**Kick-off: camera drone for rental**

A film-equipment rental firm needs a multirotor drone that carries a cinema camera through fast, close shots, flown by a pilot with a video link. Its units go out to a new crew every week and come back dusty, bumped and hurriedly packed. We plan 150 a year.

**Must carry and fit**
- Rated payload 2 kg; the usual package weighs 1.55 kg.
- Camera: 96 wide, 101 high, 101 long, with 1/4-20 threads below and on top, 5.5 mm deep. Its lens stands out 76 mm and sees 25° below its axis.
- Video transmitter: 127 x 70 x 26 mm, one 1/4-20 thread in an end face. Both units run on 12 V, 48 W together.
- The firm's packs: six cells, 22.2 V, 4.5 Ah, 164 x 47 x 39 mm.

**Targets**
- Ready to fly, inside 600 x 600 mm and 400 mm high.
- At most 5 kg with the rated payload, and thrust of three times that weight.
- Five minutes' hover with the usual package, landing with a fifth of the charge left.
- A controlled landing after any one motor or propeller stops.
- No blade in the picture. Camera tilt set by hand, from level to at least 20° up.
- The camera's seat holds 85 N downward.
- At most a quarter of the rotors' shake in hover reaches the camera.
- Stands on a 10° slope.
- Dry weather, dusty sets.
- Pack changed without tools; camera removed without losing its tilt; arm or motor changed without soldering.
- Build cost under 1,500 euros, without camera, lens, transmitter and pack.

We are a small aircraft workshop with machining, routing and printing. Suppliers within reach do sheet metal, casting, moulding, welding, composites, grinding, heat treatment, coating and circuit boards.

## Design

**What the aircraft has to lift**

At the 5 kg limit, three times the weight is 147 N. My mass budget is 4.05 kg with the usual package, so 4.5 kg with 2 kg aboard. A stopped motor must not tip the aircraft over, which rules out four single rotors: losing one leaves a corner without lift.

Eight single rotors on a ring are the obvious answer. Inside 600 mm, with about 50 mm between tips, they shrink to some 140 mm across and sweep 0.12 m². They also need eight arms. Four pairs, one rotor above the other, use 228.6 mm propellers and sweep 4 x 0.041 = 0.16 m² on four arms. The lower rotor works in the upper one's wash, so I estimate 44 N a pair against 26 N for one rotor alone. That makes 176 N in all. With one rotor dead, its partner's 26 N still exceeds the 11 N that each corner carries in hover.

Motor axes lie 286 mm apart lengthwise and 282 mm across. A 254 mm propeller would strike the nose of the middle deck; the chosen one passes it with 12 mm to spare.

**Keeping blades out of the picture**

The camera rides on top. With the camera level, the lens axis is 206 mm above the floor, and the front blades reach 91 mm ahead of the lens. Even if the view began at the camera's body, 167 mm behind those tips, its lower edge would drop 167 x tan 25° = 78 mm. The front arms therefore hang under the lower deck, which puts the blade tips 90 mm below the axis. On the upper deck they would be 56 mm higher and in shot.

The rear arms do go on the upper deck. At the front arms' height, the lower rear blades would pass about 3 mm from the battery.

**Arms and decks from sheet**

Carbon laminate is the stiff choice, and phenolic laminate the cheap one. The cost target picks phenolic for decks, arms and motor plates. It routes cleanly and lets radio through. At 150 aircraft a year, routing needs no tooling, only inside corners that a small cutter can reach.

Each arm is 10 mm thick and 16 mm wide. A pair's 44 N acts 125 mm from the outer root screw, giving 5.5 N m. At that hole, 11.8 mm of width is left: 5,500 / (11.8 x 10² / 6) = 28 MPa, against roughly 100 MPa for the sheet. A cycled test must cover the hole's notch and fatigue, which this leaves out. Stiffness is the price. With a modulus near 7 GPa, the tip rises about 3 mm at full thrust, and with 0.22 kg on it the arm rings near 40 Hz.

Two M4 screws squeeze each arm between its deck and a clamp plate. At the tip, two 3 mm plates sandwich the arm and carry one motor each.

**Eight direct drives**

A geared drive would add parts that wear, so each propeller sits on its motor's shaft. At 900 rpm/V the motor gives 0.0106 N m per ampere: 0.2 N m rated at 19 A and 0.4 N m peak at 38 A. The propeller takes the peak at about 14,900 rpm. In hover, at 7,200 rpm, it needs 0.4 x (7,200 / 14,900)² = 0.09 N m, under half the rating.

Stators, magnets and 685 bearings are bought. Base and bell are turned and milled from 7075 aluminium, and the shaft is hardened stainless steel. The bells stay open for cooling, while shielded bearings keep out coarse dust. Propellers are moulded in glass-filled nylon, since eight a machine plus rental breakages justify a mould for each hand.

**A camera seat that tilts but doesn't shake**

Full thrust pushes 4.5 kg at 176 / 4.5 = 39 m/s². Payload and mount, about 2.17 kg, then press down with 85 N.

Two cheeks under the tray turn on a hinge and are clamped through arc slots 67 mm away; the slots' ends stop the tilt at 0 and 25°. With the camera level, the load lies 33 mm from the hinge, so the clamp must hold 85 x 33 / 67 = 42 N. Two M3 screws at about 1 kN each hold some 300 N by friction.

The mount stands on six solid silicone balls, estimated at 20 N/mm each. With 1.7 kg on them it bounces at √(120,000 / 1.7) / 2π = 42 Hz. Hover shakes it at 120 Hz, of which 1 / ((120 / 42)² − 1) = 0.14 gets through. At 25° the load moves back 38 mm from the balls' centre, and each rear ball takes 85 / 6 + 85 x 38 x 46 / 8,464 = 32 N. It gives 1.6 mm of the 8 mm gap. Bolts through the balls keep the camera aboard if one tears.

**Battery as ballast**

The pack hangs under the tail to balance the lens. Its sled slides in a milled dovetail rail, and a sprung plunger drops into one of nine notches, 20 mm either way. The full tilt range shifts the payload's moment by 1.55 x 39 = 60 kg mm, and the trim range returns about 0.7 x 40 = 28. The rest is some 4 mm of offset either way, or 3 % more thrust at one end.

**Standing and landing**

Three legs find their own seat on rough ground. Beside the centre of mass the support is 34 mm wide to each side. With that centre an estimated 146 mm up, the aircraft tips at 13°. The legs are glass-fibre tube, 8 mm outside and 4 mm inside. The whole weight on one rear leg gives 44 x 57 / 47 = 53 MPa, and a landing at twice the weight 106 MPa. Phenolic, at roughly 100 MPa, could break there and topple the aircraft with its propellers running; glass-fibre tube bears some 250 MPa. Sockets and feet are printed in nylon powder, because a few hundred a year would not repay a mould.

**Power and leads**

All motors at peak make 8 x 0.4 x 1,560 rad/s = 5 kW and draw 8 x 38 A, about 300 A, from a sagging pack. Two 300 A plugs of opposite genders prevent crossed poles. A chafed lead could short the pack and start a fire, so each pack lead wears a woven polyester sleeve up to its plug, which brings it from 5.5 to 6 mm across. Two speed boards, a power board and a flight board stand in one stack on grommets. A fused converter feeds the 12 V payload. Motor leads run along the arms' flanks, with a keyed plug on the arm for each motor.

**Order of assembly and service**

Motors go on their plates, and plates on arms. The lower deck takes rail, posts, front arms and the soldered board stack; then come the middle deck with the camera's dampers and the upper deck with the rear arms. Legs, cheeks, camera tray and pack follow, and propellers go on last.

The pack comes off with its plugs out and the latch pulled. The camera leaves on its tray after four side screws and one plug, and the tilt clamps stay tight. The two arms of one end share a clamp plate, so changing one loosens both. To change a motor, the sandwich at the arm's tip is opened, which frees its partner too.

**Check against the brief**

- Size: met, 515 x 511 mm over the blades and 329 mm over the antennas, inside 600 x 600 and 400 mm.
- Mass: budgeted at 4.5 kg at rated payload, against 5 kg; not shown until pieces, boards and leads are summed and the first unit is weighed.
- Thrust: 176 / (4.5 x 9.81) = 4.0 times the weight by estimate; to be tested.
- Hover: 36 A estimated, so 0.8 x 4.5 x 60 / 36 = 6 minutes; to be tested.
- One motor out: lift suffices; control to be tested.
- Blades out of the picture: met at rest, with 12 mm to spare when level; arms and blades that bend at full thrust are to be tested.
- Tilt: met, 0 to 25° against the 20° asked, set by hand once a hex key has eased its screws.
- 85 N on the seat: the clamp holds by calculation; balls and plates are to be tested.
- Shake: 0.14 by estimate; to be tested.
- Slope: 13° by estimate; to be tested.
- Dust: to be tested. Open bells can draw in magnetic grit; they need a mesh over their windows, if cooling allows it.
- Pack, camera, arm and motor changes: met. A pack that wears its own sled and plugs needs no tools, the tilt clamps stay tight, and plugs on the arms spare soldering.
- Interfaces: met, with screws 4.5 mm into the 5.5 mm threads.
- 12 V supply: 48 / 12 = 4 A, just what the converter is planned for; its margin and heat are still to be worked out.
- Cost: not costed. Phenolic sheet and printed fittings serve it, but parts and labour must be priced against 1,500 euros.
- Pilot's video link: camera and video unit are fitted; range to be tested.
- Bumps and hurried packing: not shown; the packed aircraft needs a drop test.

Still open: the arms ring close to the camera mount's own frequency, so control gains need care, and stiffer arms or softer balls must part the two. The main supply has no fuse, since a blown one would drop the aircraft; one that carries 300 A yet clears a short must be found before release. A leg or socket that breaks in a hard landing would topple the aircraft with its propellers running. Before release the legs, with their printed sockets and feet, must survive a drop of the loaded aircraft onto one rear leg.

design.py (build123d, millimetres) builds the pieces and their assembly, and ends with product, the parts list, where each made piece names the folder of its shop programs. Its other words: bodies: what moves as one, the first standing still; joins: how the copies of a body hold; joints: a tree, each at 0 in the pose drawn; after: joints that move first; holds_by: the pair that keeps a setting, or hand, or load; stops: copies that meet at the end of a range; cables: drawn only; order: each copy with the way it comes from, and how far; show: about six seconds of the product at work; comes_out: pulls right out; yearly: how many are made in a year; spec: the ratings, loads, sizes and flows of such a product; drives: what moves each axis; tools: tool points with their payload; balances: it walks, flies, swims or balances. Part 1 of 3:

FILE: design.py
"""Coaxial X8 cinema FPV drone. The nose points to -x; the origin lies on the floor under the centre of thrust."""
from itertools import count
from math import asin, cos, degrees, radians, sin, tan

from build123d import *


# ---------------------------------------------------------------- Screw holes
M2_CLEAR, M3_CLEAR, M4_CLEAR, QUARTER_CLEAR = 2.2, 3.2, 4.2, 6.6
M3_PRESS, M4_PRESS, PRESS_NUT_H = 4.2, 5.4, 1.5  # shanks of the press nuts; height of an M3 one
M3_SINK, M4_SINK, QUARTER_SINK = 6.7, 9, 11.5
QUARTER, QUARTER_PITCH = 6.35, 1.27  # 1/4-20 camera thread, ISO 1222
QUARTER_OUT, QUARTER_DEEP = 4.5, 5.5  # how far its screws stand out, and its shallowest socket
TAP_DEPTH, TAP_DRILL_DEPTH = 7, 9.5  # blind M3 holes
EDGE = 0.3  # broken edges and lead-ins
ROUTER_R = 1.5  # inside corners of routed plates

# ---------------------------------------------------------------- Decks
PLATE_T = 3
BOTTOM_Z = 82
SHORT_STANDOFF, LONG_STANDOFF, STANDOFF_D = 28, 40, 6
DECK_Z = BOTTOM_Z + PLATE_T
MIDDLE_Z, TOP_Z = DECK_Z + SHORT_STANDOFF, DECK_Z + LONG_STANDOFF
SPACER_L = TOP_Z - MIDDLE_Z - PLATE_T
NOSE_POST, WAIST_POST, SHARED_POST, TAIL_POST = (-100, 17), (-33, 34), (20, 35), (104, 16.5)
# Outlines are corners (x, y, radius) of the right half
BOTTOM_OUTLINE = [(-109, 22, 8), (-88, 23, 14), (-81, 47, 8), (-60, 49, 10), (-46, 41, 20), (68, 41, 14), (84, 24, 20), (112, 22, 10), (131, 11, 6)]
MIDDLE_OUTLINE = [(-109, 21.5, 8), (-56, 21.5, 4), (-56, 40, 8), (26, 40, 4), (26, 30.5, 4), (16, 29.5, 8), (4, 22, 8), (-12, 22, 6)]
TOP_OUTLINE = [(13, 41, 6), (50, 41, 20), (62, 49, 10), (81, 47, 8), (86, 32, 10), (100, 30, 6), (110, 22, 10), (122, 18, 6)]
FRONT_CLAMP_OUTLINE = [(-101, 9, 5), (-88, 20, 20), (-79, 47, 7), (-66, 47, 6), (-46, 16, 10)]
REAR_CLAMP_OUTLINE = [(46, 16, 10), (66, 47, 6), (81, 44, 7), (73, 20, 14)]
LEAD_WINDOW = (-30, 32, 52, 8)  # x, length, width, radius: the front motors' leads rise through it
EDGING_T, EDGING_LIP = 0.8, 1.5  # rubber channel round that window
BOTTOM_VENT = (80, 20, 22, 5)
MIDDLE_VENT = (-31, 18, 36, 8)
TOP_VENT = (32, 22, 40, 6)

# ---------------------------------------------------------------- Arms
MOTOR_X, MOTOR_Y = 143, 141
ARM_ANGLE = 55  # from the fore and aft line
ARM_T, ARM_W, ARM_L = 10, 16, 158
PADDLE_L, PADDLE_W, PADDLE_TAPER = 50, 32, 40
ROOT_SCREWS = (125, 150)  # from the motor's axis
ARM_WASHER = (4.3, 9, 0.8)  # ISO 7089 M4
TIP_SCREWS = (39, 22)  # pitch along and across the arm
HEAD_HOLE_D, PLATE_EYE_D = 6.5, 8  # room for the motor screws' heads and the shaft screw
FRONT_ARM_Z, REAR_ARM_Z = BOTTOM_Z - ARM_T / 2, TOP_Z + PLATE_T + ARM_T / 2
POD_HALF = ARM_T / 2 + PLATE_T
PHASE_D, PHASE_PITCH = 2.5, 2.7  # 16 AWG silicone leads
MATED_AT, MOTOR_PLUG, MOTOR_PLUG_NOSE, POLE_PITCH = 65, (15, 20, 7.2), 7, 6.4  # MR60: length, width and height of each half
MATED_Y = (ARM_W + MOTOR_PLUG[1]) / 2
TIE_W, TIE_T, TIE_AT, PLUG_TIES = 3.5, 1, 99, (53, 77)
CLIP_AT, CLIP_L, CLIP_WALL, CLIP_DROP, CLIP_SLIT = 103, 11, 1.5, 8, 2.2
PRINT_PLAY = 0.3  # across the bores of sintered pieces
GRIP = 0.02

# ---------------------------------------------------------------- Motor, 31 x 10 outrunner: heights from its foot
MOTOR_PCD = 19  # four M3, the usual face of this motor size
FOOT_H, FOOT_LEG_W, FOOT_REACH = 5, 6.5, 12.5
TUBE_D, LEDGE_D, TUBE_H, STEP_D = 14, 15.4, 18.5, 9.4
BEARING_D, BEARING_BORE, BEARING_W, LOW_BEARING_Z = 11, 5, 5, 2.5  # 685ZZ
SEAT_D = BEARING_D - 0.015  # N7
STATOR_D, STATOR_H, STATOR_Z, SLOTS = 31, 10, 8.2, 12
TOOTH_W, SHOE_T, SLOT_MOUTH, YOKE_D, COIL_END = 3.2, 1, 1.6, 17.6, 1.8
STATOR_FLAT, STATOR_PLAY = 6.6, 0.02  # a flat on the tube clocks the stator and takes its torque
LEAD_OUT_X, LEAD_OUT_Z = 14, 4.8
AIR_GAP, MAGNET_T, MAGNET_H, MAGNET_ARC, POLES = 0.25, 1.4, 10.5, 21, 14
BELL_D, RING_Z, RING_H = 37.5, 7.5, 13
RING_BORE = STATOR_D + 2 * (AIR_GAP + MAGNET_T)
SPIGOT_H, SPIGOT_PLAY, RECESS_D = 2, 0.05, 32
FINGER_H, FINGER_PLAY = 1.5, 0.2  # the bell's fingers space the magnets, with so many degrees at each side
RIM_Z = RING_Z + RING_H
WEB_Z, BELL_TOP, BELL_FLAT_D, RIM_H = 21, 24.5, 29, 1
SPOKES, SPOKE_W, WINDOW_IN, WINDOW_OUT, WINDOW_R = 6, 2.6, 7.5, 15.8, 1.6
SHAFT_D, SHAFT_PRESS, COLLAR_D, SHAFT_TOP, THREAD_L, PROP_PITCH = 5, 0.03, 6.8, 40.5, 9.5, 0.8  # M5 propeller shaft
ORING_CORD, ORING_GAP, WASHER_T = 1, 0.85, 0.5
SHAFT_FOOT = LOW_BEARING_Z - ORING_GAP

# ---------------------------------------------------------------- Propeller, 9 x 5, three blades
BLADES, HUB_D, HUB_H, HUB_BORE, HUB_DRAFT = 3, 14, 8, 5.15, 1
PROP_NUT_H, PROP_NUT_FLANGE = 7.1, 11.8  # DIN 6926 M5, right-hand on all rotors: at 2 N m it grips the hub with five times the peak torque
CORE_R, CORE_D, CORE_H = 4.75, 2.2, 6.5  # pockets that thin the hub from below, midway between the blades
GATE_WELL_D, GATE_WELL_H = 3, 0.6  # on the pockets' circle; it sinks the gate's scar below the hub's clamping face
BLADE_LAND = 0.6  # blunt edges for the mould
BLADE_CREST, BLADE_LEAD = 0.65, 0.45  # shares of the chord: thickest point from the trailing edge; part ahead of the blade's axis
BLADE = [  # radius, chord, angle, thickness, height of the chord's middle
    (3, 12.2, 17, 4.8, 2.3), (10, 11.8, 22, 4, 2.9), (18, 13.5, 25, 3.3, 3.5), (30, 18, 23, 2.6, 3.9), (45, 21, 19.5, 2.2, 4.2), (60, 20.5, 16.5, 1.9, 4.5),
    (75, 18.5, 14, 1.6, 4.8), (90, 15, 12, 1.3, 5.1), (103, 11, 11, 1.1, 5.3), (114.3, 4.5, 10, 0.85, 5.5)]
# Rotors: name, end (-1 front), side (-1 left), way up, sense seen from above (1 anticlockwise), angle of a blade
ROTORS = [
    ("front left upper", -1, -1, 1, -1, 94), ("front left lower", -1, -1, -1, 1, 116),
    ("front right upper", -1, 1, 1, 1, 102), ("front right lower", -1, 1, -1, -1, 20),
    ("rear left upper", 1, -1, 1, 1, 27), ("rear left lower", 1, -1, -1, -1, 11),
    ("rear right upper", 1, 1, 1, -1, 9), ("rear right lower", 1, 1, -1, 1, 7)]
CORNERS = [(-1, -1), (-1, 1), (1, -1), (1, 1)]

# ---------------------------------------------------------------- Legs
LEG_D, LEG_WALL = 8, 2
FRONT_LEG_ROOT, FRONT_LEAN, FRONT_LEG_L = (-89, 0, BOTTOM_Z - ARM_T - PLATE_T), 30, 62
REAR_LEG_ROOT, REAR_LEAN, REAR_SPLAY, REAR_LEG_L = (54, 30, BOTTOM_Z), 42, 7, 88
SOCKET_D, SOCKET_L, SOCKET_FLOOR, FLANGE_T, FLANGE_W = 11.5, 32, 5.5, 7, 13.4
SOCKET_ROOT, SOCKET_BACK = (21, 13), 12  # the barrel's depth and width, so far behind the leg's root: it is deepest where a landing bends it most
SOCKET_SCREWS, FLANGE_HEEL = (12, 22), 13  # inboard and outboard of the leg's root
SHOE_H, SHOE_NECK, SOLE, SOLE_OUT = 19, 11.5, (11.5, 14), 10  # the sole's half axes, and how far it lies outboard of the neck

# ---------------------------------------------------------------- Camera mount
DAMPER_GAP, DAMPER_BALL, DAMPER_NECK, DAMPER_LIP, LIP_T, DAMPER_BORE = 8, 14, 7, 9.5, 1.5, 3.4
DAMPER_WASHER = (3.2, 9, 0.8)  # wider than the neck's hole, so that the bolt holds the camera if a damper tears
DAMPERS = [(-92, 9), (-46, 31), (0, 31)]  # evenly spaced fore and aft
ISOLATED_Z = MIDDLE_Z + PLATE_T + DAMPER_GAP
MOUNT_Z = ISOLATED_Z + PLATE_T
ISOLATED_OUTLINE = [(-108, 10, 6), (-97, 13, 6), (-90, 21.5, 6), (-55, 21.5, 4), (-55, 40, 8), (9, 40, 8)]
ISOLATED_VENT, KEY_HOLE_D = (-42, 38, 28, 7), 6.5
TILT, TILT_RANGE = 14, (0, 25)
PIVOT_X, PIVOT_H = -13.5, 8
PIVOT_Z = MOUNT_Z + PIVOT_H
BAR_L, BAR_W, BAR_SCREW_Y, HINGE_W = 45, 8, 8, 10
SLOT_R, STRUT_W, BRACE_W, EAR_D = 67, 11.4, 4, 14
CLAMP_ANGLE = degrees(asin((PIVOT_H - BAR_W / 2) / SLOT_R))  # the clamp screws lie this far under the hinge
CLAMP_X = PIVOT_X - SLOT_R * cos(radians(CLAMP_ANGLE))
BRACE = ((-59, -23), (-41, 6))
BUSH_D, BUSH_PLAY, BUSH_L, BUSH_FLANGE, BUSH_T = 5, 0.2, 2.5, 10, 1.5
# From here on x runs along the tray and z rises from the hinge
TRAY_Z, TRAY_T = 11, 4
TRAY_BARS = (-65, -20)
TRAY_OUTLINE = [(-100, 25, 5), (-74, 38, 10), (10, 38, 8)]
TRAY_VENT = (-3, 14, 40, 4)
TRAY_TAB, RELIEF_R = (-42, 10, 3), 1.3  # x, length and height of each cheek's tab in the tray
CAMERA_SCREWS = (-52, -34)
STOP_L, STOP_W, STOP_H, STOP_SCREW_Y = 16, 40, 13, 13

# ---------------------------------------------------------------- Payload
CAMERA_X, CAMERA_Z = -77, TRAY_Z + TRAY_T
CAMERA_L, CAMERA_W, CAMERA_H, CAMERA_BACK = 88, 96, 101, 13
LENS_Z, LENS_L, LENS_D, MOUNT_L = 56, 66, 62, 10
BAYONET_D, BAYONET_L, BAYONET_TURN, LUG_T = 50, 5, 40, 2
SCREEN_X, SCREEN_L, SCREEN_W = 66, 34, 80
PORT_Z, PORT_D, PORT_L, POWER_PORT_Y, VIDEO_PORT_Y = 12, 8, 15, -22, 8
TX_BASE_X, TX_BASE_L, TX_BASE_W, TX_BASE_T, TX_BASE_SCREW_Y = -62, 32, 90, 7.5, 25
TX_BASE_EYES = (38, 6.5)  # y and diameter of the spare holes
TX_AT, TX_LEAN = (-51, 153.5), 6  # middle of the transmitter's end face; its slope on top of the camera's
TX_L, TX_W, TX_H = 127, 70, 26
TX_POWER_X, TX_STUB_Y = 22, 18
TX_VIDEO_X = 88
POST_W, POST_WALL, POST_SCREWS = 24, 6.5, (-71, -61)
POST_FOOT, POST_TAP = (-77, -55), (10, 13)  # the M4 holes' thread and drill depths
POST_REACH, POST_WINDOW, POST_KEY_D = 36, (13, 15, 3), 10.5
PLUG_D, PLUG_L, PLUG_OUT, PLUG_SEAT = 10, 24, 9, 4

# ---------------------------------------------------------------- Battery
BATTERY_X, BATTERY_L, BATTERY_W, BATTERY_H, CELLS = 66, 154, 47, 39, 6
BATTERY_CAP, BATTERY_NOSE, CELL_W, CELL_R = 16, 10, 46.4, 1.4
RAIL_X, RAIL_L, RAIL_W, RAIL_H, RAIL_SCREWS = 62, 96, 24, 8.5, (-40, 0, 38)
DOVETAIL_W, DOVETAIL_H, DOVETAIL_ANGLE, SLED_PLAY = 12, 5.5, 60, 0.2
RAIL_FLARE, RAIL_RAMP = (9.7, 6), 2.5  # lead-ins of the rail's mouth: half width and length, and the chamfer under it
SLED_ENDS, SLED_W, SLED_T, SLED_GAP = (-9, 136), 40, 1.5, 0.8
TONGUE_ENDS, TONGUE_TAPER, TONGUE_RAMP = (8, 112), (12, 3.3), 2  # the sled's dovetail; its nose narrows over a length by so much a side
TRIM, TRIM_STEP, NOTCH_W, NOTCH_Y = 20, 5, 3.2, 4.2
HEEL_X = RAIL_X + RAIL_L / 2 + TRIM  # the sled's heel meets the rail's end at the foremost trim
LATCH_X, LATCH_H, LATCH_BOSS, LATCH_TAP = 88, RAIL_H / 2, (14, 17.5), (12.5, 15.5)  # the boss's length and reach; thread and drill depths
LATCH_D, LATCH_PITCH, LATCH_THREAD = 5, 0.8, 8  # M5 indexing plunger
LATCH_BODY, LATCH_PIN, LATCH_STROKE, LATCH_KNOB = 11, 3, 3.5, (12, 10)
LATCH_FLATS = 7  # its hexagon clears the bottom plate at any angle
RAIL_Z = BOTTOM_Z - RAIL_H
SLED_Z = RAIL_Z - SLED_GAP - SLED_T
SLED_X, SLED_L = sum(SLED_ENDS) / 2, SLED_ENDS[1] - SLED_ENDS[0]
NOTCHES = [LATCH_X + trim for trim in range(-TRIM, TRIM + 1, TRIM_STEP)]
BANDS, BAND_W, BAND_T = (-1, 120), 12, 0.3  # clear filament tape round pack and sled, before and behind the dovetail
PAD_T, PAD_RIM = 1, 1.5  # foam tape between the sled and the soft cells
BATTERY_Z = SLED_Z - PAD_T

# ---------------------------------------------------------------- Boards
STACK_X, STACK_PITCH, STACK_HOLE = 32, 30.5, 4  # the usual 30.5 mm board pattern
BOARD_T, BOARD_R, GROMMET_H, GROMMET_D = 1.6, 3, 7.5, 6
SPEED_BOARD, POWER_BOARD, FLIGHT_BOARD = (72, 48), (64, 48), (42, 42)
PHASE_X, PHASE_YS, PHASE_HOLE = 33, (3.6, 10.8, 18), 2
BUS_D, BUS_HOLE, BUS_AT = 4, 4.2, ((-5, -19.5), (5, -19.5))  # minus, plus
CAP_PADS, PAYLOAD_PADS, LEAD_HOLE = ((-2.5, 21), (2.5, 21)), ((23, 13), (23, -13)), 1.3  # minus, plus; plus, minus
SIGNAL_SOCKET, CORE_LEAD_D = 5.8, 0.8  # off the middle of a board's edge; 28 AWG
THROTTLE_SOCKETS, VIDEO_SUPPLY_Y = (-6.6, 3.4), 5  # of the lower and the upper motors; on the power board's front edge
BUS_L = 2 * GROMMET_H + BOARD_T + 2
TRUNK_X, TRUNK_HOLE, TRUNK_D = 27, 4.2, 5.5  # 8 AWG, thin-walled
PACK_LEAD_D = TRUNK_D + 0.5  # the same lead in its woven polyester sleeve, which guards it against chafing
BOARD_Z = [DECK_Z + PRESS_NUT_H + (k + 0.5) * GROMMET_H - BOARD_T / 2 for k in range(4)]
CAP_AT, CAP_D, CAP_L = (3, 47.5, 114.5), 12.5, 35
CRADLE_L, CRADLE_WALL, CRADLE_TAB_T, CRADLE_SCREW = 32, 1.5, 2.5, (12, 33)

# ---------------------------------------------------------------- Nose and tail
PILOT_AT, PILOT_TILT, PILOT_W = (-111, 100), 20, 20  # 20 mm FPV camera with M2 side screws
NOSE_T, TAB_X, TAB_W, TAB_H, TAB_PLAY = 2, -101.5, 5, 2.8, 0.2
NOSE_OUTLINE = [(-96, 0), (-98, SHORT_STANDOFF), (-109, SHORT_STANDOFF), (-119, 18), (-109, 0)]  # from the deck up
NOSE_WINDOW = (-102, 8, 5, 9)  # x, height, width, length
VIDEO_X, VIDEO_SIZE, VIDEO_PITCH = -62, (32.5, 30.5, 14.5), 25.5
GPS_SIZE, RECEIVER_X, RECEIVER_SIZE = (18, 18, 6), 119, (18, 13, 4)
# Single-pole 8 mm bullets. The aircraft has the red male and the black female half, and the black sleeve is too thick for the red mouth:
# neither can the poles be crossed, nor the pack's own two plugs be put together
BULLET_Y, BULLET_Z, BULLET_D, BULLET_L, BULLET_PLUG_D = 6.6, 105, 11, 30, 12.5
RED_NOSE, BLACK_NOSE, BULLET_NOSE_L, RED_PLUG_L, BLACK_PLUG_L = 8, 9.5, 12, 33, 20
WAIST_D, WAIST_L = 9, 4  # a groove in each socket, which a rib of the holder grips
PULLED_AT, PULLED_SLOPE = (156, 133.5), 32  # mouth of the red plug, which stands pulled on its stiff lead until the flight
HOLDER_L, HOLDER_Z, HOLDER_H, WHIP_Z, WHIP_D, WHIP_L = 14, 93, 20, 96.5, 3, 64
SLEEVE_D = 9
BULLET_X = TAIL_POST[0] - HOLDER_L / 2
XT60_X, XT60_W, XT60_T, XT60_EARS, XT60_FLANGE, BOOT_H = 111, 15.6, 8.2, 25, 3, 26  # XT60E panel socket, M2.5 ears
COUPLING_AT, COUPLING_L, COUPLING_SLOPE, SPLITTER_AT = (94.5, 181), 26, 42, (67, 215)
SMA_AT, SMA_D, SMA_PITCH, SMA_HOLE = (88, 22), 6.35, 0.706, 6.5  # SMA, 1/4-36
SMA_BODY = (8, 10)
STALK_D, STALK_STRAIGHT, STALK_BEND_R, STALK_LEAN, STALK_UPPER, STALK_CAP, STALK_TURN = 4.2, 26, 30, 16, 144, 25, 12

LOW = (Align.CENTER, Align.CENTER, Align.MIN)
HIGH = (Align.CENTER, Align.CENTER, Align.MAX)


# ================================================================ Places
def both(*points):
    """Each point of the right side, after its twin on the left."""
    return [(x, side * y) for x, y in points for side in (-1, 1)]


def grid(dx, dy, x=0):
    return both((x - dx / 2, dy / 2), (x + dx / 2, dy / 2))


def at(points, z, turn=Location()):
    return [Pos(x, y, z) * turn for x, y in points]


def arm_place(end, side):
    """On the motor's axis at the arm's middle height; x points inboard."""
    heading = -side * (ARM_ANGLE if end < 0 else 180 - ARM_ANGLE)
    return Pos(end * MOTOR_X, side * MOTOR_Y, FRONT_ARM_Z if end < 0 else REAR_ARM_Z) * Rot(0, 0, heading)


def motor_place(end, side, up):
    """On the motor's foot; z points to the propeller."""
    return arm_place(end, side) * Rot(0 if up > 0 else 180, 0, 0) * Pos(0, 0, POD_HALF)


def plan(place):
    return place.position.X, place.position.Y


def root_holes(end):
    return [plan(arm_place(end, side) * Pos(s, 0)) for side in (-1, 1) for s in ROOT_SCREWS]


def foot_place(root, lean):
    """Under a leg's root place, at the top of its foot."""
    drop = root.position.Z - SHOE_H
    return root * Pos(drop * tan(radians(lean)), 0, -drop)


def down_leg(lean):
    """Turns z down along a leg that leans out toward +x."""
    return Rot(0, 180 - lean, 0)


FRONT_ROOT = Pos(FRONT_LEG_ROOT) * Rot(0, 0, 180)
REAR_ROOTS = [Pos(REAR_LEG_ROOT[0], side * REAR_LEG_ROOT[1], REAR_LEG_ROOT[2]) * Rot(0, 0, side * REAR_SPLAY) for side in (-1, 1)]
FRONT_SOCKET_HOLES = [plan(FRONT_ROOT * Pos(-s, 0)) for s in SOCKET_SCREWS]
LEG_POSTS, LEG_NUTS = ([plan(root * Pos(-s, 0)) for root in REAR_ROOTS] for s in SOCKET_SCREWS)
SHORT_POSTS = both(NOSE_POST, WAIST_POST, SHARED_POST)
LONG_POSTS = LEG_POSTS + both(TAIL_POST)
STACK_HOLES = grid(STACK_PITCH, STACK_PITCH)
STACK = grid(STACK_PITCH, STACK_PITCH, STACK_X)
RAIL_HOLES = [(RAIL_X + x, 0) for x in RAIL_SCREWS]
MOTOR_HOLES = [plan(place) for place in PolarLocations(MOTOR_PCD / 2, 4, 45).local_locations]
CRADLE_HOLES = grid(2 * CRADLE_SCREW[0], 2 * CRADLE_SCREW[1], DAMPERS[2][0])
PHASE_PADS = [(end * PHASE_X, side * y) for end, side in CORNERS for y in PHASE_YS]
TRUNK_PADS = both((TRUNK_X, BULLET_Y))
NOSE_Y = (PILOT_W + NOSE_T) / 2
CHEEK_Y = BAR_L / 2 + PLATE_T
STOP_X = CAMERA_X - STOP_L / 2
TILTED = Pos(PIVOT_X, 0, PIVOT_Z) * Rot(0, TILT, 0)
CAMERA = TILTED * Pos(CAMERA_X, 0, CAMERA_Z)
LENS_MOUNT = Pos(-MOUNT_L, 0, LENS_Z) * Rot(0, -90, 0)
TX_ON_TRAY = Pos(TX_AT[0], 0, TX_AT[1]) * Rot(0, TX_LEAN, 0)
TRANSMITTER = TILTED * TX_ON_TRAY
POST_Z = CAMERA_Z + CAMERA_H + TX_BASE_T
PILOT = Pos(PILOT_AT[0], 0, PILOT_AT[1]) * Rot(0, PILOT_TILT, 0)
PULLED = Pos(PULLED_AT[0], -BULLET_Y, PULLED_AT[1]) * Rot(0, 90 + PULLED_SLOPE, 0)
COUPLING = Pos(COUPLING_AT[0], 0, COUPLING_AT[1]) * Rot(0, -COUPLING_SLOPE, 0)
SPLITTER = Pos(SPLITTER_AT[0], 0, SPLITTER_AT[1]) * Rot(0, -30, 0)
FLIP, ALONG_X = Rot(180, 0, 0), Rot(0, 90, 0)


def outward(side):
    """Turns z toward the left (-1) or the right (1)."""
    return Rot(-90 * side, 0, 0)


# ================================================================ Sketches and features that several pieces share
def rounded(corners, plane=Plane.XY):
    """A polygon from corners (x, y, radius)."""
    with BuildSketch(plane) as sketch:
        Polygon(*[corner[:2] for corner in corners], align=None)
        for x, y, radius in corners:
            if radius:
                fillet(sketch.vertices().sort_by_distance((x, y, 0))[0], radius)
    return sketch.sketch


def symmetric(half):
    return rounded([(x, -y, r) for x, y, r in half] + half[::-1])


def window(x, length, width, radius):
    with BuildSketch() as sketch:
        with Locations((x, 0)):
            RectangleRounded(length, width, radius)
    return sketch.sketch


def tab_slots():
    with BuildSketch() as sketch:
        with Locations(*both((TAB_X, NOSE_Y))):
            SlotCenterToCenter(TAB_W - 0.4, NOSE_T + TAB_PLAY)
    return sketch.sketch


def section(points):
    """Half the section of a turned piece, from corners (radius, z)."""
    return rounded([(r, z, 0) for r, z in points], Plane.XZ)


def kinks(sketch):
    """The corners of a sketch at which its edges don't run on smoothly."""
    def heading(edge, vertex):
        return edge.tangent_at(0 if (edge @ 0 - Vector(vertex)).length < 1e-4 else 1)
    found = []
    for vertex in sketch.vertices():
        a, b = (heading(e, vertex) for e in sketch.edges() if min((e @ t - Vector(vertex)).length for t in (0, 1)) < 1e-4)
        if abs(a.dot(b)) < 0.999:
            found.append(vertex)
    return found


def tapped(d=3, pitch=0.5, depth=TAP_DEPTH, drilled=TAP_DRILL_DEPTH):
    """The room of a blind tapped hole that runs down from z = 0."""
    core = (d - pitch) / 2
    with BuildPart() as hole:
        revolve(section([(0, 0), (d / 2, 0), (d / 2, -depth), (core, -depth), (core, -drilled + 0.6 * core), (0, -drilled)]), Axis.Z)
    return hole.part


# ================================================================ Frame
def make_bottom_plate():
    with BuildPart() as plate:
        extrude(symmetric(BOTTOM_OUTLINE), PLATE_T)
        for opening in (window(*LEAD_WINDOW), window(*BOTTOM_VENT), tab_slots()):
            extrude(opening, PLATE_T, mode=Mode.SUBTRACT)
        with Locations(*SHORT_POSTS, *LONG_POSTS):
            Hole(M3_CLEAR / 2)
        with Locations(*RAIL_HOLES, *LEG_NUTS, *STACK):
            Hole(M3_PRESS / 2)
        with Locations(*root_holes(-1)):
            Hole(M4_PRESS / 2)
    return plate.part


def make_middle_plate():
    with BuildPart() as plate:
        extrude(symmetric(MIDDLE_OUTLINE), PLATE_T)
        for opening in (window(*MIDDLE_VENT), tab_slots()):
            extrude(opening, PLATE_T, mode=Mode.SUBTRACT)
        with Locations(*SHORT_POSTS, *CRADLE_HOLES):
            Hole(M3_CLEAR / 2)
        with Locations(*both(*DAMPERS)):
            Hole(DAMPER_NECK / 2)
        with Locations(*grid(VIDEO_PITCH, VIDEO_PITCH, VIDEO_X)):
            Hole(M2_CLEAR / 2)
    return plate.part


def make_top_plate():
    with BuildPart() as plate:
        extrude(symmetric(TOP_OUTLINE), PLATE_T)
        for opening in (window(*TOP_VENT), window(XT60_X, XT60_T + 0.4, XT60_W + 0.4, ROUTER_R)):
            extrude(opening, PLATE_T, mode=Mode.SUBTRACT)
        with Locations(*both(SHARED_POST), *LONG_POSTS):
            Hole(M3_CLEAR / 2)
        with Locations(*root_holes(1)):
            Hole(M4_PRESS / 2)
        with Locations(*both(SMA_AT)):
            Hole(SMA_HOLE / 2)
        with Locations(*both((XT60_X, XT60_EARS / 2))):
            Hole(2.7 / 2)
    return plate.part


def make_front_clamp_plate():
    with BuildPart() as plate:
        extrude(symmetric(FRONT_CLAMP_OUTLINE), PLATE_T)
        with Locations(*root_holes(-1)):
            Hole(M4_CLEAR / 2)
        with Locations(*FRONT_SOCKET_HOLES):
            Hole(M3_PRESS / 2)
    return plate.part


def make_rear_clamp_plate():
    with BuildPart() as plate:
        extrude(symmetric(REAR_CLAMP_OUTLINE), PLATE_T)
        with Locations(*root_holes(1)):
            Hole(M4_CLEAR / 2)
    return plate.part


def make_arm():
    half = [(-PADDLE_L / 2, PADDLE_W / 2, 5), (PADDLE_L / 2 - 1, PADDLE_W / 2, 6), (PADDLE_TAPER, ARM_W / 2, 20), (ARM_L, ARM_W / 2, 7)]
    with BuildPart() as arm:
        extrude(symmetric(half), ARM_T)
        with Locations(*grid(*TIP_SCREWS)):
            Hole(M3_CLEAR / 2)
        with Locations(*MOTOR_HOLES):
            Hole(HEAD_HOLE_D / 2)
        with Locations(*[(s, 0) for s in ROOT_SCREWS]):
            Hole(M4_CLEAR / 2)
    return arm.part


def motor_plate(corner_hole):
    with BuildPart() as plate:
        extrude(window(0, PADDLE_L, PADDLE_W, 5), PLATE_T)
        Hole(PLATE_EYE_D / 2)
        with Locations(*MOTOR_HOLES):
            Hole(M3_CLEAR / 2)
        with Locations(*grid(*TIP_SCREWS)):
            Hole(corner_hole / 2)
    return plate.part


def make_upper_motor_plate():
    return motor_plate(M3_CLEAR)


def make_lower_motor_plate():
    return motor_plate(M3_PRESS)


def make_nose_plate():
    """Lies flat, with y rising from the deck; its tabs stand in slots of the bottom and middle plates."""
    with BuildPart() as plate:
        with BuildSketch() as outline:
            Polygon(*NOSE_OUTLINE, align=None)
            fillet(outline.vertices().sort_by(Axis.X)[0], 5)
            with Locations((TAB_X, SHORT_STANDOFF / 2)):
                RectangleRounded(TAB_W, SHORT_STANDOFF + 2 * TAB_H, 0.5)
            with Locations(*[(TAB_X + way * (TAB_W / 2 + 1.1), y) for way in (-1, 1) for y in (0, SHORT_STANDOFF)]):
                Circle(1.1, mode=Mode.SUBTRACT)  # reliefs at the tabs' roots
            with Locations(NOSE_WINDOW[:2]):
                SlotOverall(NOSE_WINDOW[3], NOSE_WINDOW[2], rotation=90, mode=Mode.SUBTRACT)
        extrude(amount=NOSE_T)
        with Locations((PILOT_AT[0], PILOT_AT[1] - DECK_Z)):
            Hole(M2_CLEAR / 2)
    return plate.part


def standoff(length):
    with BuildPart() as post:
        Cylinder(STANDOFF_D / 2, length, align=LOW)
        chamfer(post.edges().filter_by(GeomType.CIRCLE), EDGE)
        with Locations(FLIP, Pos(0, 0, length)):
            add(tapped(), mode=Mode.SUBTRACT)
    return post.part


def make_short_standoff():
    return standoff(SHORT_STANDOFF)


def make_long_standoff():
    return standoff(LONG_STANDOFF)


def make_spacer():
    with BuildPart() as spacer:
        Cylinder(STANDOFF_D / 2, SPACER_L, align=LOW)
        chamfer(spacer.edges().filter_by(GeomType.CIRCLE), EDGE)
        Hole(M3_CLEAR / 2)
    return spacer.part


def loom_outline(grow):
    """Round an arm and the six leads on its +y flank, seen along the arm."""
    flank, reach = ARM_W / 2 + grow, ARM_W / 2 + 3 * PHASE_PITCH + 0.4 + grow
    high, low = ARM_T / 2 + grow, PHASE_PITCH + 0.3 + grow
    r = max(grow, 0)
    return rounded([(-flank, -high, r), (flank, -high, r), (reach, -low, 1 + r), (reach, low, 1 + r), (flank, high, r), (-flank, high, r)], Plane.YZ)


def make_lead_clip():
    """A sleeve with a bumper under it, which keeps the leads on a front arm; they are pressed in through its slit."""
    with BuildPart() as clip:
        extrude(loom_outline(CLIP_WALL), CLIP_L / 2, both=True)
        with BuildSketch(Plane.XY.offset(-ARM_T / 2 - CLIP_WALL)):
            Rectangle(CLIP_L, ARM_W)
        with BuildSketch(Plane.XY.offset(-ARM_T / 2 - CLIP_DROP)):
            Rectangle(CLIP_L - 4, ARM_W - 5)
        loft()
        fillet(clip.edges().group_by(Axis.Z)[0], 2)
        extrude(loom_outline(PRINT_PLAY / 2), CLIP_L, both=True, mode=Mode.SUBTRACT)
        with Locations((0, ARM_W)):
            Box(CLIP_L, ARM_W, CLIP_SLIT, mode=Mode.SUBTRACT)
    return clip.part


# ================================================================ Legs
def leg(length):
    with BuildPart() as tube:
        Cylinder(LEG_D / 2, length, align=LOW)
        Hole(LEG_D / 2 - LEG_WALL)
    return tube.part


def make_front_leg():
    return leg(FRONT_LEG_L)


def make_rear_leg():
    return leg(REAR_LEG_L)


def leg_socket(lean):
    """Hangs under z = 0; the leg leans out toward +x."""
    toe = SOCKET_SCREWS[1] + 5
    with BuildPart() as socket:
        for along, (depth, width) in ((-SOCKET_BACK, SOCKET_ROOT), (SOCKET_L, (SOCKET_D, SOCKET_D))):
            with BuildSketch(Plane(down_leg(lean) * Pos(0, 0, along))):
                Ellipse(depth / 2, width / 2)
        loft()
        split(bisect_by=Plane.XY, keep=Keep.BOTTOM)
        extrude(window((FLANGE_HEEL - toe) / 2, FLANGE_HEEL + toe, FLANGE_W, 5), -FLANGE_T)
        with Locations(down_leg(lean) * Pos(0, 0, SOCKET_FLOOR)):
            Cylinder((LEG_D + PRINT_PLAY) / 2, SOCKET_L, align=LOW, mode=Mode.SUBTRACT)
        with Locations(down_leg(lean) * Pos(0, 0, SOCKET_L)):
            Cone(LEG_D / 2, LEG_D / 2 + 0.6, 0.6, align=HIGH, mode=Mode.SUBTRACT)
        with Locations(*[(-s, 0) for s in SOCKET_SCREWS]):
            Hole(3.4 / 2)
    return socket.part


def make_front_socket():
    return leg_socket(FRONT_LEAN)


def make_rear_socket():
    return leg_socket(REAR_LEAN)


def foot(root, lean, length):
    """A flared shoe whose neck lies at z = 0, on the leg's axis."""
    depth = SOCKET_FLOOR + length - (root[2] - SHOE_H) / cos(radians(lean))
    with BuildPart() as shoe:
        with BuildSketch(Plane.XY.rotated((0, -lean, 0))):
            Circle(SHOE_NECK / 2)
        with BuildSketch(Plane.XY.offset(-SHOE_H)):
            with Locations((SOLE_OUT, 0)):
                Ellipse(*SOLE)
        loft()
        with Locations(down_leg(lean) * Pos(0, 0, depth)):
            Cylinder((LEG_D + PRINT_PLAY) / 2, 2 * depth, align=HIGH, mode=Mode.SUBTRACT)
    return shoe.part


def make_front_foot():
    return foot(FRONT_LEG_ROOT, FRONT_LEAN, FRONT_LEG_L)


def make_rear_foot():
    return foot(REAR_LEG_ROOT, REAR_LEAN, REAR_LEG_L)


# ================================================================ Motor
def base_cross():
    """The motor's foot from below: four legs on a round middle."""
    with BuildSketch() as cross:
        Circle(LEDGE_D / 2 + 0.5)
        for angle in (45, 135):
            SlotOverall(2 * FOOT_REACH, FOOT_LEG_W, rotation=angle)
        fillet(kinks(cross.sketch_local), 2.2)
    return cross.sketch


def make_motor_base():
    seat, step, tube, ledge = SEAT_D / 2, STEP_D / 2, TUBE_D / 2, LEDGE_D / 2
    low, high = LOW_BEARING_Z + BEARING_W, TUBE_H - BEARING_W
    with BuildPart() as base:
        extrude(base_cross(), FOOT_H)
        revolve(section([(0, 0), (ledge, 0), (ledge, STATOR_Z), (tube, STATOR_Z), (tube, TUBE_H - EDGE), (tube - EDGE, TUBE_H), (0, TUBE_H)]), Axis.Z)
        revolve(section([(0, 0), (seat + EDGE, 0), (seat, EDGE), (seat, low), (step, low), (step, high), (seat, high),
                         (seat, TUBE_H - EDGE), (seat + EDGE, TUBE_H), (0, TUBE_H)]), Axis.Z, mode=Mode.SUBTRACT)
        with Locations((STATOR_FLAT, 0, STATOR_Z)):
            Box(TUBE_D, TUBE_D, TUBE_H, align=(Align.MIN, Align.CENTER, Align.MIN), mode=Mode.SUBTRACT)
        with Locations(*MOTOR_HOLES):
            Hole(3 / 2)
    return base.part


def bell_windows():
    with BuildSketch() as windows:
        Circle(WINDOW_OUT)
        Circle(WINDOW_IN, mode=Mode.SUBTRACT)
        with PolarLocations(WINDOW_OUT, SPOKES):
            Rectangle(2 * WINDOW_OUT, SPOKE_W, mode=Mode.SUBTRACT)
        fillet(windows.vertices(), WINDOW_R)
    return windows.sketch


def magnet_pocket():
    """The room between two of the bell's fingers, from the axis outward; the first magnet begins at +x."""
    with BuildSketch() as pocket:
        Polygon((0, 0), *[(BELL_D * cos(radians(a)), BELL_D * sin(radians(a))) for a in (-FINGER_PLAY, MAGNET_ARC + FINGER_PLAY)], align=None)
    return pocket.sketch


def make_bell():
    bore, spigot, low = SHAFT_D / 2, (RING_BORE - SPIGOT_PLAY) / 2, RIM_Z - SPIGOT_H - FINGER_H
    with BuildPart() as bell:
        revolve(section([(bore + EDGE, WEB_Z), (RECESS_D / 2, WEB_Z), (RECESS_D / 2, low), (spigot - EDGE, low), (spigot, low + EDGE), (spigot, RIM_Z),
                         (BELL_D / 2, RIM_Z), (BELL_D / 2, RIM_Z + RIM_H), (BELL_FLAT_D / 2, BELL_TOP), (bore, BELL_TOP), (bore, WEB_Z + EDGE)]), Axis.Z)
        extrude(bell_windows(), BELL_TOP, mode=Mode.SUBTRACT)
        with BuildSketch(Plane.XY.offset(low)):
            with PolarLocations(0, POLES):
                add(magnet_pocket())
            Circle(WINDOW_OUT, mode=Mode.SUBTRACT)
        extrude(amount=FINGER_H, mode=Mode.SUBTRACT)
    return bell.part


def make_flux_ring():
    inner, outer = RING_BORE / 2, BELL_D / 2
    with BuildPart() as ring:
        revolve(section([(inner, 0), (outer, 0), (outer, RING_H), (inner + EDGE, RING_H), (inner, RING_H - EDGE)]), Axis.Z)
    return ring.part


def make_shaft():
    r, seat, collar = SHAFT_D / 2, (SHAFT_D + SHAFT_PRESS) / 2, COLLAR_D / 2
    with BuildPart() as shaft:
        revolve(section([(0, SHAFT_FOOT), (r - EDGE, SHAFT_FOOT), (r, SHAFT_FOOT + EDGE), (r, TUBE_H), (collar, TUBE_H), (collar, WEB_Z), (seat, WEB_Z),
                         (seat, BELL_TOP - EDGE), (r, BELL_TOP), (r, SHAFT_TOP - 0.6), (r - 0.6, SHAFT_TOP), (0, SHAFT_TOP)]), Axis.Z)
        with Locations(Pos(0, 0, SHAFT_FOOT) * FLIP):
            add(tapped(), mode=Mode.SUBTRACT)
    return shaft.part


def make_stator():
    with BuildPart() as stator:
        with BuildSketch():
            Circle(STATOR_D / 2)
            Circle(STATOR_D / 2 - SHOE_T, mode=Mode.SUBTRACT)
            with PolarLocations(STATOR_D / 2, SLOTS, 180 / SLOTS):
                Rectangle(3 * SHOE_T, SLOT_MOUTH, mode=Mode.SUBTRACT)
            with PolarLocations((STATOR_D - SHOE_T) / 4, SLOTS):
                Rectangle((STATOR_D - SHOE_T) / 2, TOOTH_W)
            Circle(YOKE_D / 2)
            Circle(TUBE_D / 2 + STATOR_PLAY, mode=Mode.SUBTRACT)
            with Locations((STATOR_FLAT + STATOR_PLAY, 0)):
                Rectangle(1, TUBE_D / 2, align=(Align.MIN, Align.CENTER))
        extrude(amount=STATOR_H)
    return stator.part


def make_winding():
    """Twelve coils, the ring of their links and the three phase ends."""
    inner, outer = YOKE_D / 2 + 0.4, STATOR_D / 2 - SHOE_T - 0.4
    with BuildPart() as coil:
        for x, width in ((inner, 4.4), (outer, 6.4)):
            with BuildSketch(Plane.YZ.offset(x)):
                with Locations((0, STATOR_H / 2)):
                    RectangleRounded(width, STATOR_H + 2 * COIL_END, COIL_END)
        loft()
        Box(2 * STATOR_D, TOOTH_W, STATOR_H, align=LOW, mode=Mode.SUBTRACT)
    with BuildPart() as winding:
        with PolarLocations(0, SLOTS):
            add(coil.part)
        revolve(section([(inner + 0.5, -COIL_END - 0.3), (inner + 2, -COIL_END - 0.3), (inner + 2, -0.6), (inner + 0.5, -0.6)]), Axis.Z)
        with Locations((LEAD_OUT_X, 0, -COIL_END + 0.2)):
            Box(3.5, 3 * PHASE_PITCH, 2 * (STATOR_Z - COIL_END + 0.2 - LEAD_OUT_Z), align=(Align.MAX, Align.CENTER, Align.MAX))
    return winding.part


def make_magnet():
    outer = RING_BORE / 2 - 0.02
    with BuildPart() as magnet:
        revolve(section([(RING_BORE / 2 - MAGNET_T, 0), (outer, 0), (outer, MAGNET_H), (RING_BORE / 2 - MAGNET_T, MAGNET_H)]), Axis.Z, MAGNET_ARC)
    return magnet.part


# ================================================================ Propeller
def chord_ends(chord, angle, height):
    """Trailing and leading edge (y, z) of a blade section's flat underside."""
    run, rise = chord * cos(radians(angle)), chord * sin(radians(angle))
    return ((BLADE_LEAD - 1) * run, height - rise / 2), (BLADE_LEAD * run, height + rise / 2)


def hub_cores():
    with BuildPart() as cores:
        with PolarLocations(CORE_R, BLADES, 180 / BLADES):
            Cone(CORE_D / 2, CORE_D / 2 - CORE_H * tan(radians(HUB_DRAFT)), CORE_H, align=LOW)
        with Locations((CORE_R, 0)):
            Cone(GATE_WELL_D / 2, GATE_WELL_D / 2 - GATE_WELL_H * tan(radians(HUB_DRAFT)), GATE_WELL_H, align=LOW)
    return cores.part


def make_ccw_propeller():
    with BuildPart() as blade:
        for radius, chord, angle, thickness, height in BLADE:
            (y0, z0), (y1, z1) = chord_ends(chord, angle, height)
            crest = (y0 + BLADE_CREST * (y1 - y0), z0 + BLADE_CREST * (z1 - z0) + thickness)
            with BuildSketch(Plane.YZ.offset(radius)):
                with BuildLine():
                    Polyline((y0, z0 + BLADE_LAND), (y0, z0), (y1, z1), (y1, z1 + BLADE_LAND))
                    Spline((y1, z1 + BLADE_LAND), crest, (y0, z0 + BLADE_LAND))
                make_face()
        loft()
    with BuildPart() as propeller:
        Cone(HUB_D / 2, HUB_D / 2 - HUB_H * tan(radians(HUB_DRAFT)), HUB_H, align=LOW)
        with PolarLocations(0, BLADES):
            add(blade.part)
        Hole(HUB_BORE / 2)
        add(hub_cores(), mode=Mode.SUBTRACT)
    return propeller.part


def make_cw_propeller():
    return mirror(make_ccw_propeller(), Plane.XZ)


# ================================================================ Camera mount
def make_isolated_plate():
    with BuildPart() as plate:
        extrude(symmetric(ISOLATED_OUTLINE), PLATE_T)
        extrude(window(*ISOLATED_VENT), PLATE_T, mode=Mode.SUBTRACT)
        with Locations(*both(*DAMPERS)):
            Hole(DAMPER_NECK / 2)
        with Locations(*both((CLAMP_X, BAR_SCREW_Y), (PIVOT_X, BAR_SCREW_Y))):
            Hole(M3_CLEAR / 2)
        with Locations(*both(WAIST_POST)):
            Hole(KEY_HOLE_D / 2)
    return plate.part


def make_cross_bar():
    """Lies along y, about its end holes."""
    with BuildPart() as bar:
        Box(BAR_W, BAR_L, BAR_W)
        with Locations(*both((0, BAR_SCREW_Y))):
            Hole(3 / 2)
        with Locations(*[Pos(0, side * BAR_L / 2) * outward(side) for side in (-1, 1)]):
            add(tapped(), mode=Mode.SUBTRACT)
    return bar.part

def make_hinge_block():
    """Lies along y, about the hinge's axis."""
    with BuildPart() as block:
        with Locations((0, 0, -PIVOT_H)):
            Box(HINGE_W, BAR_L, PIVOT_H + BAR_W / 2, align=LOW)
        with Locations(*both((0, BAR_SCREW_Y))):
            Hole(3 / 2)
        with Locations(*[Pos(0, side * BAR_L / 2) * outward(side) for side in (-1, 1)]):
            add(tapped(), mode=Mode.SUBTRACT)
    return block.part


def make_tilt_cheek():
    """Lies flat about the hinge, with y rising to the tray."""
    first, sweep = 180 + CLAMP_ANGLE + TILT_RANGE[0], TILT_RANGE[1] - TILT_RANGE[0]
    chord = TRAY_Z - BAR_W
    with BuildPart() as cheek:
        with BuildSketch() as outline:
            SlotArc(CenterArc((0, 0), SLOT_R, 176, first + sweep - 176, mode=Mode.PRIVATE), STRUT_W)
            SlotCenterPoint(((BRACE[0][0] + BRACE[1][0]) / 2, (BRACE[0][1] + BRACE[1][1]) / 2), BRACE[1], BRACE_W)
            Polygon((-SLOT_R - STRUT_W / 2 + 0.5, TRAY_Z), (-SLOT_R - STRUT_W / 2 + 0.5, chord), (-EAR_D, chord), (0, -EAR_D / 4),
                    (EAR_D / 2 - 1, 0), (EAR_D / 2 - 1, TRAY_Z), align=None)
            Circle(EAR_D / 2)
            fillet(kinks(outline.sketch_local), ROUTER_R)
            with Locations((TRAY_TAB[0], TRAY_Z)):
                RectangleRounded(TRAY_TAB[1], 2 * TRAY_TAB[2], 1)
            with Locations(*[(TRAY_TAB[0] + way * (TRAY_TAB[1] / 2 + RELIEF_R), TRAY_Z) for way in (-1, 1)]):
                Circle(RELIEF_R, mode=Mode.SUBTRACT)
            SlotArc(CenterArc((0, 0), SLOT_R, first, sweep, mode=Mode.PRIVATE), BUSH_D + BUSH_PLAY, mode=Mode.SUBTRACT)
        extrude(amount=PLATE_T)
        Hole((BUSH_D + BUSH_PLAY) / 2)
        with Locations(*[(x, TRAY_Z - BAR_W / 2) for x in TRAY_BARS]):
            Hole(M3_CLEAR / 2)
    return cheek.part


def make_tilt_bush():
    """The flange stands on z = 0; the spigot is shorter than the cheek is thick, so that the screw squeezes the cheek."""
    bore, spigot, flange = M3_CLEAR / 2, BUSH_D / 2, BUSH_FLANGE / 2
    with BuildPart() as bush:
        revolve(section([(bore, -BUSH_L), (spigot - 0.2, -BUSH_L), (spigot, -BUSH_L + 0.2), (spigot, 0), (flange, 0), (flange, BUSH_T), (bore, BUSH_T)]), Axis.Z)
    return bush.part


def make_camera_tray():
    """The camera's quick plate: it stays on the camera, with its two bars. It drops onto the cheeks' tabs, and the four cheek screws
    clamp it from the sides, so that the camera comes off with a straight driver and the tilt stays set."""
    with BuildPart() as tray:
        extrude(symmetric(TRAY_OUTLINE), TRAY_T)
        extrude(window(*TRAY_VENT), TRAY_T, mode=Mode.SUBTRACT)
        with BuildSketch():
            with Locations(*both((TRAY_TAB[0], CHEEK_Y - PLATE_T / 2))):
                SlotCenterToCenter(TRAY_TAB[1] - 0.6, PLATE_T + TAB_PLAY)
        extrude(amount=TRAY_T, mode=Mode.SUBTRACT)
        with Locations(*[(x, y, TRAY_T) for x, y in both(*[(x, BAR_SCREW_Y) for x in TRAY_BARS])]):
            CounterSinkHole(M3_CLEAR / 2, M3_SINK / 2, counter_sink_angle=90)
        with Locations(*[Pos(x, 0) * FLIP for x in CAMERA_SCREWS]):
            CounterSinkHole(QUARTER_CLEAR / 2, QUARTER_SINK / 2, counter_sink_angle=90)
        with Locations(*both((STOP_X, STOP_SCREW_Y))):
            Hole(M3_CLEAR / 2)
    return tray.part


def make_camera_stop():
    """A wedge against the camera's front, which keeps it from twisting."""
    with BuildPart() as stop:
        extrude(rounded([(-STOP_L / 2, 0, 0), (STOP_L / 2, 0, 0), (STOP_L / 2, STOP_H, 1), (0, STOP_H, 2), (-STOP_L / 2, 6, 2)], Plane.XZ), STOP_W / 2, both=True)
        with Locations(*both((0, STOP_SCREW_Y))):
            Cylinder(4 / 2, 4, align=LOW, mode=Mode.SUBTRACT)
            Cylinder(3.4 / 2, 7, align=LOW, mode=Mode.SUBTRACT)
    return stop.part


def make_transmitter_base():
    with BuildPart() as base:
        extrude(window(0, TX_BASE_L, TX_BASE_W, 4), TX_BASE_T)
        with Locations(*[(0, side * TX_BASE_SCREW_Y, TX_BASE_T) for side in (-1, 1)]):
            CounterSinkHole(QUARTER_CLEAR / 2, QUARTER_SINK / 2, counter_sink_angle=90)
        with Locations(*[Pos(x - TX_BASE_X, 0) * FLIP for x in POST_SCREWS]):
            CounterSinkHole(M4_CLEAR / 2, M4_SINK / 2, counter_sink_angle=90)
        with Locations(*grid(TX_BASE_L / 2, 2 * TX_BASE_EYES[0])):
            Hole(TX_BASE_EYES[1] / 2)
    return base.part


def on_post(x, z):
    """A point of the transmitter's frame as a point of the post's side view."""
    point = (TX_ON_TRAY * Pos(x, 0, z)).position
    return point.X, point.Z - POST_Z


POST_AXIS = Pos(*on_post(0, 0)) * Rot(0, 0, -TX_LEAN)


def make_transmitter_post():
    """Lies on its side, with y rising from its foot; the screw into the transmitter sits in its window."""
    with BuildPart() as post:
        extrude(rounded([(POST_FOOT[0], 0, 0), (POST_FOOT[1], 0, 0), (*on_post(0, -TX_H / 2), 2), (*on_post(0, TX_H / 2 - 1), 1),
                         (*on_post(-POST_REACH, TX_H / 2 - 3), 7), (*on_post(-POST_REACH + 2, -TX_H / 2 + 2), 10)]), POST_W / 2, both=True)
        with BuildSketch():
            with Locations(POST_AXIS * Pos(-POST_WALL - POST_WINDOW[0] / 2, 0)):
                RectangleRounded(POST_WINDOW[0], POST_WINDOW[1] + 2, POST_WINDOW[2] + 0.2)
        extrude(amount=POST_W, both=True, mode=Mode.SUBTRACT)
        with Locations(POST_AXIS * Pos(-POST_WALL - 5, 0) * ALONG_X):
            Cylinder(QUARTER_CLEAR / 2, POST_REACH, align=LOW, mode=Mode.SUBTRACT)
            Cylinder(POST_KEY_D / 2, POST_REACH, align=HIGH, mode=Mode.SUBTRACT)
        with Locations(*[Pos(x, 0) * outward(-1) for x in POST_SCREWS]):
            add(tapped(4, 0.7, *POST_TAP), mode=Mode.SUBTRACT)
    return post.part


# ================================================================ Battery mount
def dovetail():
    """The groove's section, seen along x; the rail's mouth lies at z = 0."""
    foot, top = (DOVETAIL_W / 2 + z / tan(radians(DOVETAIL_ANGLE)) for z in (0, DOVETAIL_H))
    return rounded([(-foot, 0, 0), (foot, 0, 0), (top, DOVETAIL_H, 0), (-top, DOVETAIL_H, 0)], Plane.YZ)


def make_battery_rail():
    """The sled enters at +x; the latch screws into the boss."""
    end, boss, side = RAIL_L / 2, LATCH_X - RAIL_X, RAIL_W / 2
    front, rear = (boss + way * LATCH_BOSS[0] / 2 for way in (-1, 1))
    with BuildPart() as rail:
        extrude(rounded([(-end, -side, 0), (end, -side, 0), (end, side, 0), (rear, side, 4.5), (rear, LATCH_BOSS[1], 0.8), (front, LATCH_BOSS[1], 0.8),
                         (front, side, 4.5), (-end, side, 0)]), RAIL_H)
        chamfer(rail.edges().filter_by(Axis.Y).group_by(Axis.X)[-1].sort_by(Axis.Z)[0], RAIL_RAMP)
        extrude(dovetail(), RAIL_L, both=True, mode=Mode.SUBTRACT)
        extrude(symmetric([(end - RAIL_FLARE[1], DOVETAIL_W / 2, 0), (end, RAIL_FLARE[0], 0)]), DOVETAIL_H, mode=Mode.SUBTRACT)
        with Locations(*[Pos(x, 0, DOVETAIL_H) * FLIP for x in RAIL_SCREWS]):
            CounterSinkHole(M3_CLEAR / 2, M3_SINK / 2, RAIL_H, counter_sink_angle=90)
        with Locations(Pos(boss, LATCH_BOSS[1], LATCH_H) * outward(1)):
            add(tapped(LATCH_D, LATCH_PITCH, *LATCH_TAP), mode=Mode.SUBTRACT)
    return rail.part


def make_battery_sled():
    """The origin lies under the centre of thrust. The tapered nose finds the rail and cams the latch back; the latch drops into one of
    the notches, and the pack's weight seats the dovetail. The heel is the stop that spares the cells."""
    (nose, tail), (taper, narrower) = TONGUE_ENDS, TONGUE_TAPER
    top, crown = SLED_T + SLED_GAP + DOVETAIL_H - SLED_PLAY, DOVETAIL_W / 2 - SLED_PLAY + (DOVETAIL_H - SLED_PLAY) / tan(radians(DOVETAIL_ANGLE))
    with BuildPart() as sled:
        flanks = symmetric([(nose - taper / 2, crown - 1.5 * narrower, 0), (nose + taper, crown, 0), (tail + taper, crown, 0)])
        extrude(Pos(0, 0, top) * FLIP * flanks, top - SLED_T, taper=90 - DOVETAIL_ANGLE)
        extrude(rounded([(nose, 0, 0), (tail, 0, 0), (tail, top, 0), (nose + TONGUE_RAMP, top, 0), (nose, top - TONGUE_RAMP, 0)], Plane.XZ),
                RAIL_W, both=True, mode=Mode.INTERSECT)
        with BuildSketch(Plane.XY.offset(SLED_T)):
            with Locations(*[(x, NOTCH_Y) for x in NOTCHES]):
                RectangleRounded(NOTCH_W, RAIL_W, ROUTER_R, align=(Align.CENTER, Align.MIN))
        extrude(amount=RAIL_H, mode=Mode.SUBTRACT)
        with Locations((SLED_X, 0)):
            Box(SLED_L, SLED_W, SLED_T, align=LOW)
        with Locations((HEEL_X, 0)):
            Box(SLED_ENDS[1] - HEEL_X, SLED_W, top, align=(Align.MIN, Align.CENTER, Align.MIN))
    return sled.part


# ================================================================ Boards and their holders
def board(size, holes=()):
    with BuildPart() as bare:
        extrude(window(0, *size, BOARD_R), BOARD_T)
        for d, places in ((STACK_HOLE, STACK_HOLES), *holes):
            with Locations(*places):
                Hole(d / 2)
    return bare.part


def make_speed_board():
    return board(SPEED_BOARD, [(BUS_HOLE, BUS_AT), (PHASE_HOLE, PHASE_PADS)])


def make_power_board():
    return board(POWER_BOARD, [(BUS_HOLE, BUS_AT), (TRUNK_HOLE, TRUNK_PADS), (LEAD_HOLE, CAP_PADS + PAYLOAD_PADS)])


def make_flight_board():
    return board(FLIGHT_BOARD)


def make_bus_pin():
    with BuildPart() as pin:
        Cylinder(BUS_D / 2, BUS_L, align=LOW)
        chamfer(pin.edges().filter_by(GeomType.CIRCLE), EDGE)
    return pin.part


def make_capacitor_cradle():
    """Two tabs under the middle plate, and a trough along its edge; the origin lies on the capacitor's axis."""
    under = MIDDLE_Z - CAP_AT[2]
    with BuildPart() as cradle:
        with BuildSketch(Plane.YZ):
            Circle(CAP_D / 2 + CRADLE_WALL - 0.3)
            Rectangle(CAP_D, 2 * CAP_D, align=(Align.MIN, Align.CENTER), mode=Mode.SUBTRACT)
        extrude(amount=CRADLE_L / 2, both=True)
        with BuildSketch(Plane.XY.offset(under)):
            with Locations(*[(way * CRADLE_SCREW[0], CRADLE_SCREW[1] - CAP_AT[1] - 4) for way in (-1, 1)]):
                RectangleRounded(7.6, CAP_AT[1] - CRADLE_SCREW[1], 2, align=(Align.CENTER, Align.MIN))
        extrude(amount=-CRADLE_TAB_T)
        Cylinder(CAP_D / 2 + 0.05, CRADLE_L, rotation=(0, 90, 0), mode=Mode.SUBTRACT)
        with Locations(*[(way * CRADLE_SCREW[0], CRADLE_SCREW[1] - CAP_AT[1]) for way in (-1, 1)]):
            Hole(3.4 / 2)
    return cradle.part


def plug_clamp(keep):
    """One half of the clamp round the battery sockets, whose axes lie at z = 0. Both halves stand on the two tail standoffs and are shut between the decks."""
    with BuildPart() as clamp:
        extrude(Pos(0, 0, HOLDER_Z - BULLET_Z) * window(0, HOLDER_L, 2 * TAIL_POST[1] + 10, 6), HOLDER_H)
        chamfer(clamp.edges().filter_by(Plane.XY), 0.6)
        with Locations(*at(both((0, TAIL_POST[1])), DECK_Z - BULLET_Z)):
            Cylinder(SLEEVE_D / 2, LONG_STANDOFF, align=LOW)
            Hole((STANDOFF_D + PRINT_PLAY) / 2)
        bore, rib, half = (BULLET_D + PRINT_PLAY) / 2, (WAIST_D + PRINT_PLAY) / 2, (WAIST_L - PRINT_PLAY) / 2
        with BuildPart(mode=Mode.PRIVATE) as seat:
            revolve(section([(0, -HOLDER_L), (bore, -HOLDER_L), (bore, -half), (rib, -half), (rib, half), (bore, half), (bore, HOLDER_L), (0, HOLDER_L)]), Axis.Z)
        with Locations(*at(both((0, BULLET_Y)), 0, ALONG_X)):
            add(seat.part, mode=Mode.SUBTRACT)
        with Locations(Pos(0, 0, WHIP_Z - BULLET_Z) * ALONG_X):
            Hole((WHIP_D + PRINT_PLAY) / 2)
        split(bisect_by=Plane.XY, keep=keep)
    return clamp.part


def make_plug_holder():
    """The lower half, which also carries the receiver's antenna."""
    return plug_clamp(Keep.BOTTOM)


def make_plug_cap():
    return plug_clamp(Keep.TOP)


# ================================================================ Bought units
def bayonet_lugs(first, arc, low, high):
    """Three lugs round the lens mount, between two heights."""
    with BuildPart() as lug:
        revolve(section([(BAYONET_D / 2 - 1, low), (BAYONET_D / 2 + 1.5, low), (BAYONET_D / 2 + 1.5, high), (BAYONET_D / 2 - 1, high)]), Axis.Z, arc)
    with BuildPart() as lugs:
        with PolarLocations(0, 3, first):
            add(lug.part)
    return lugs.part
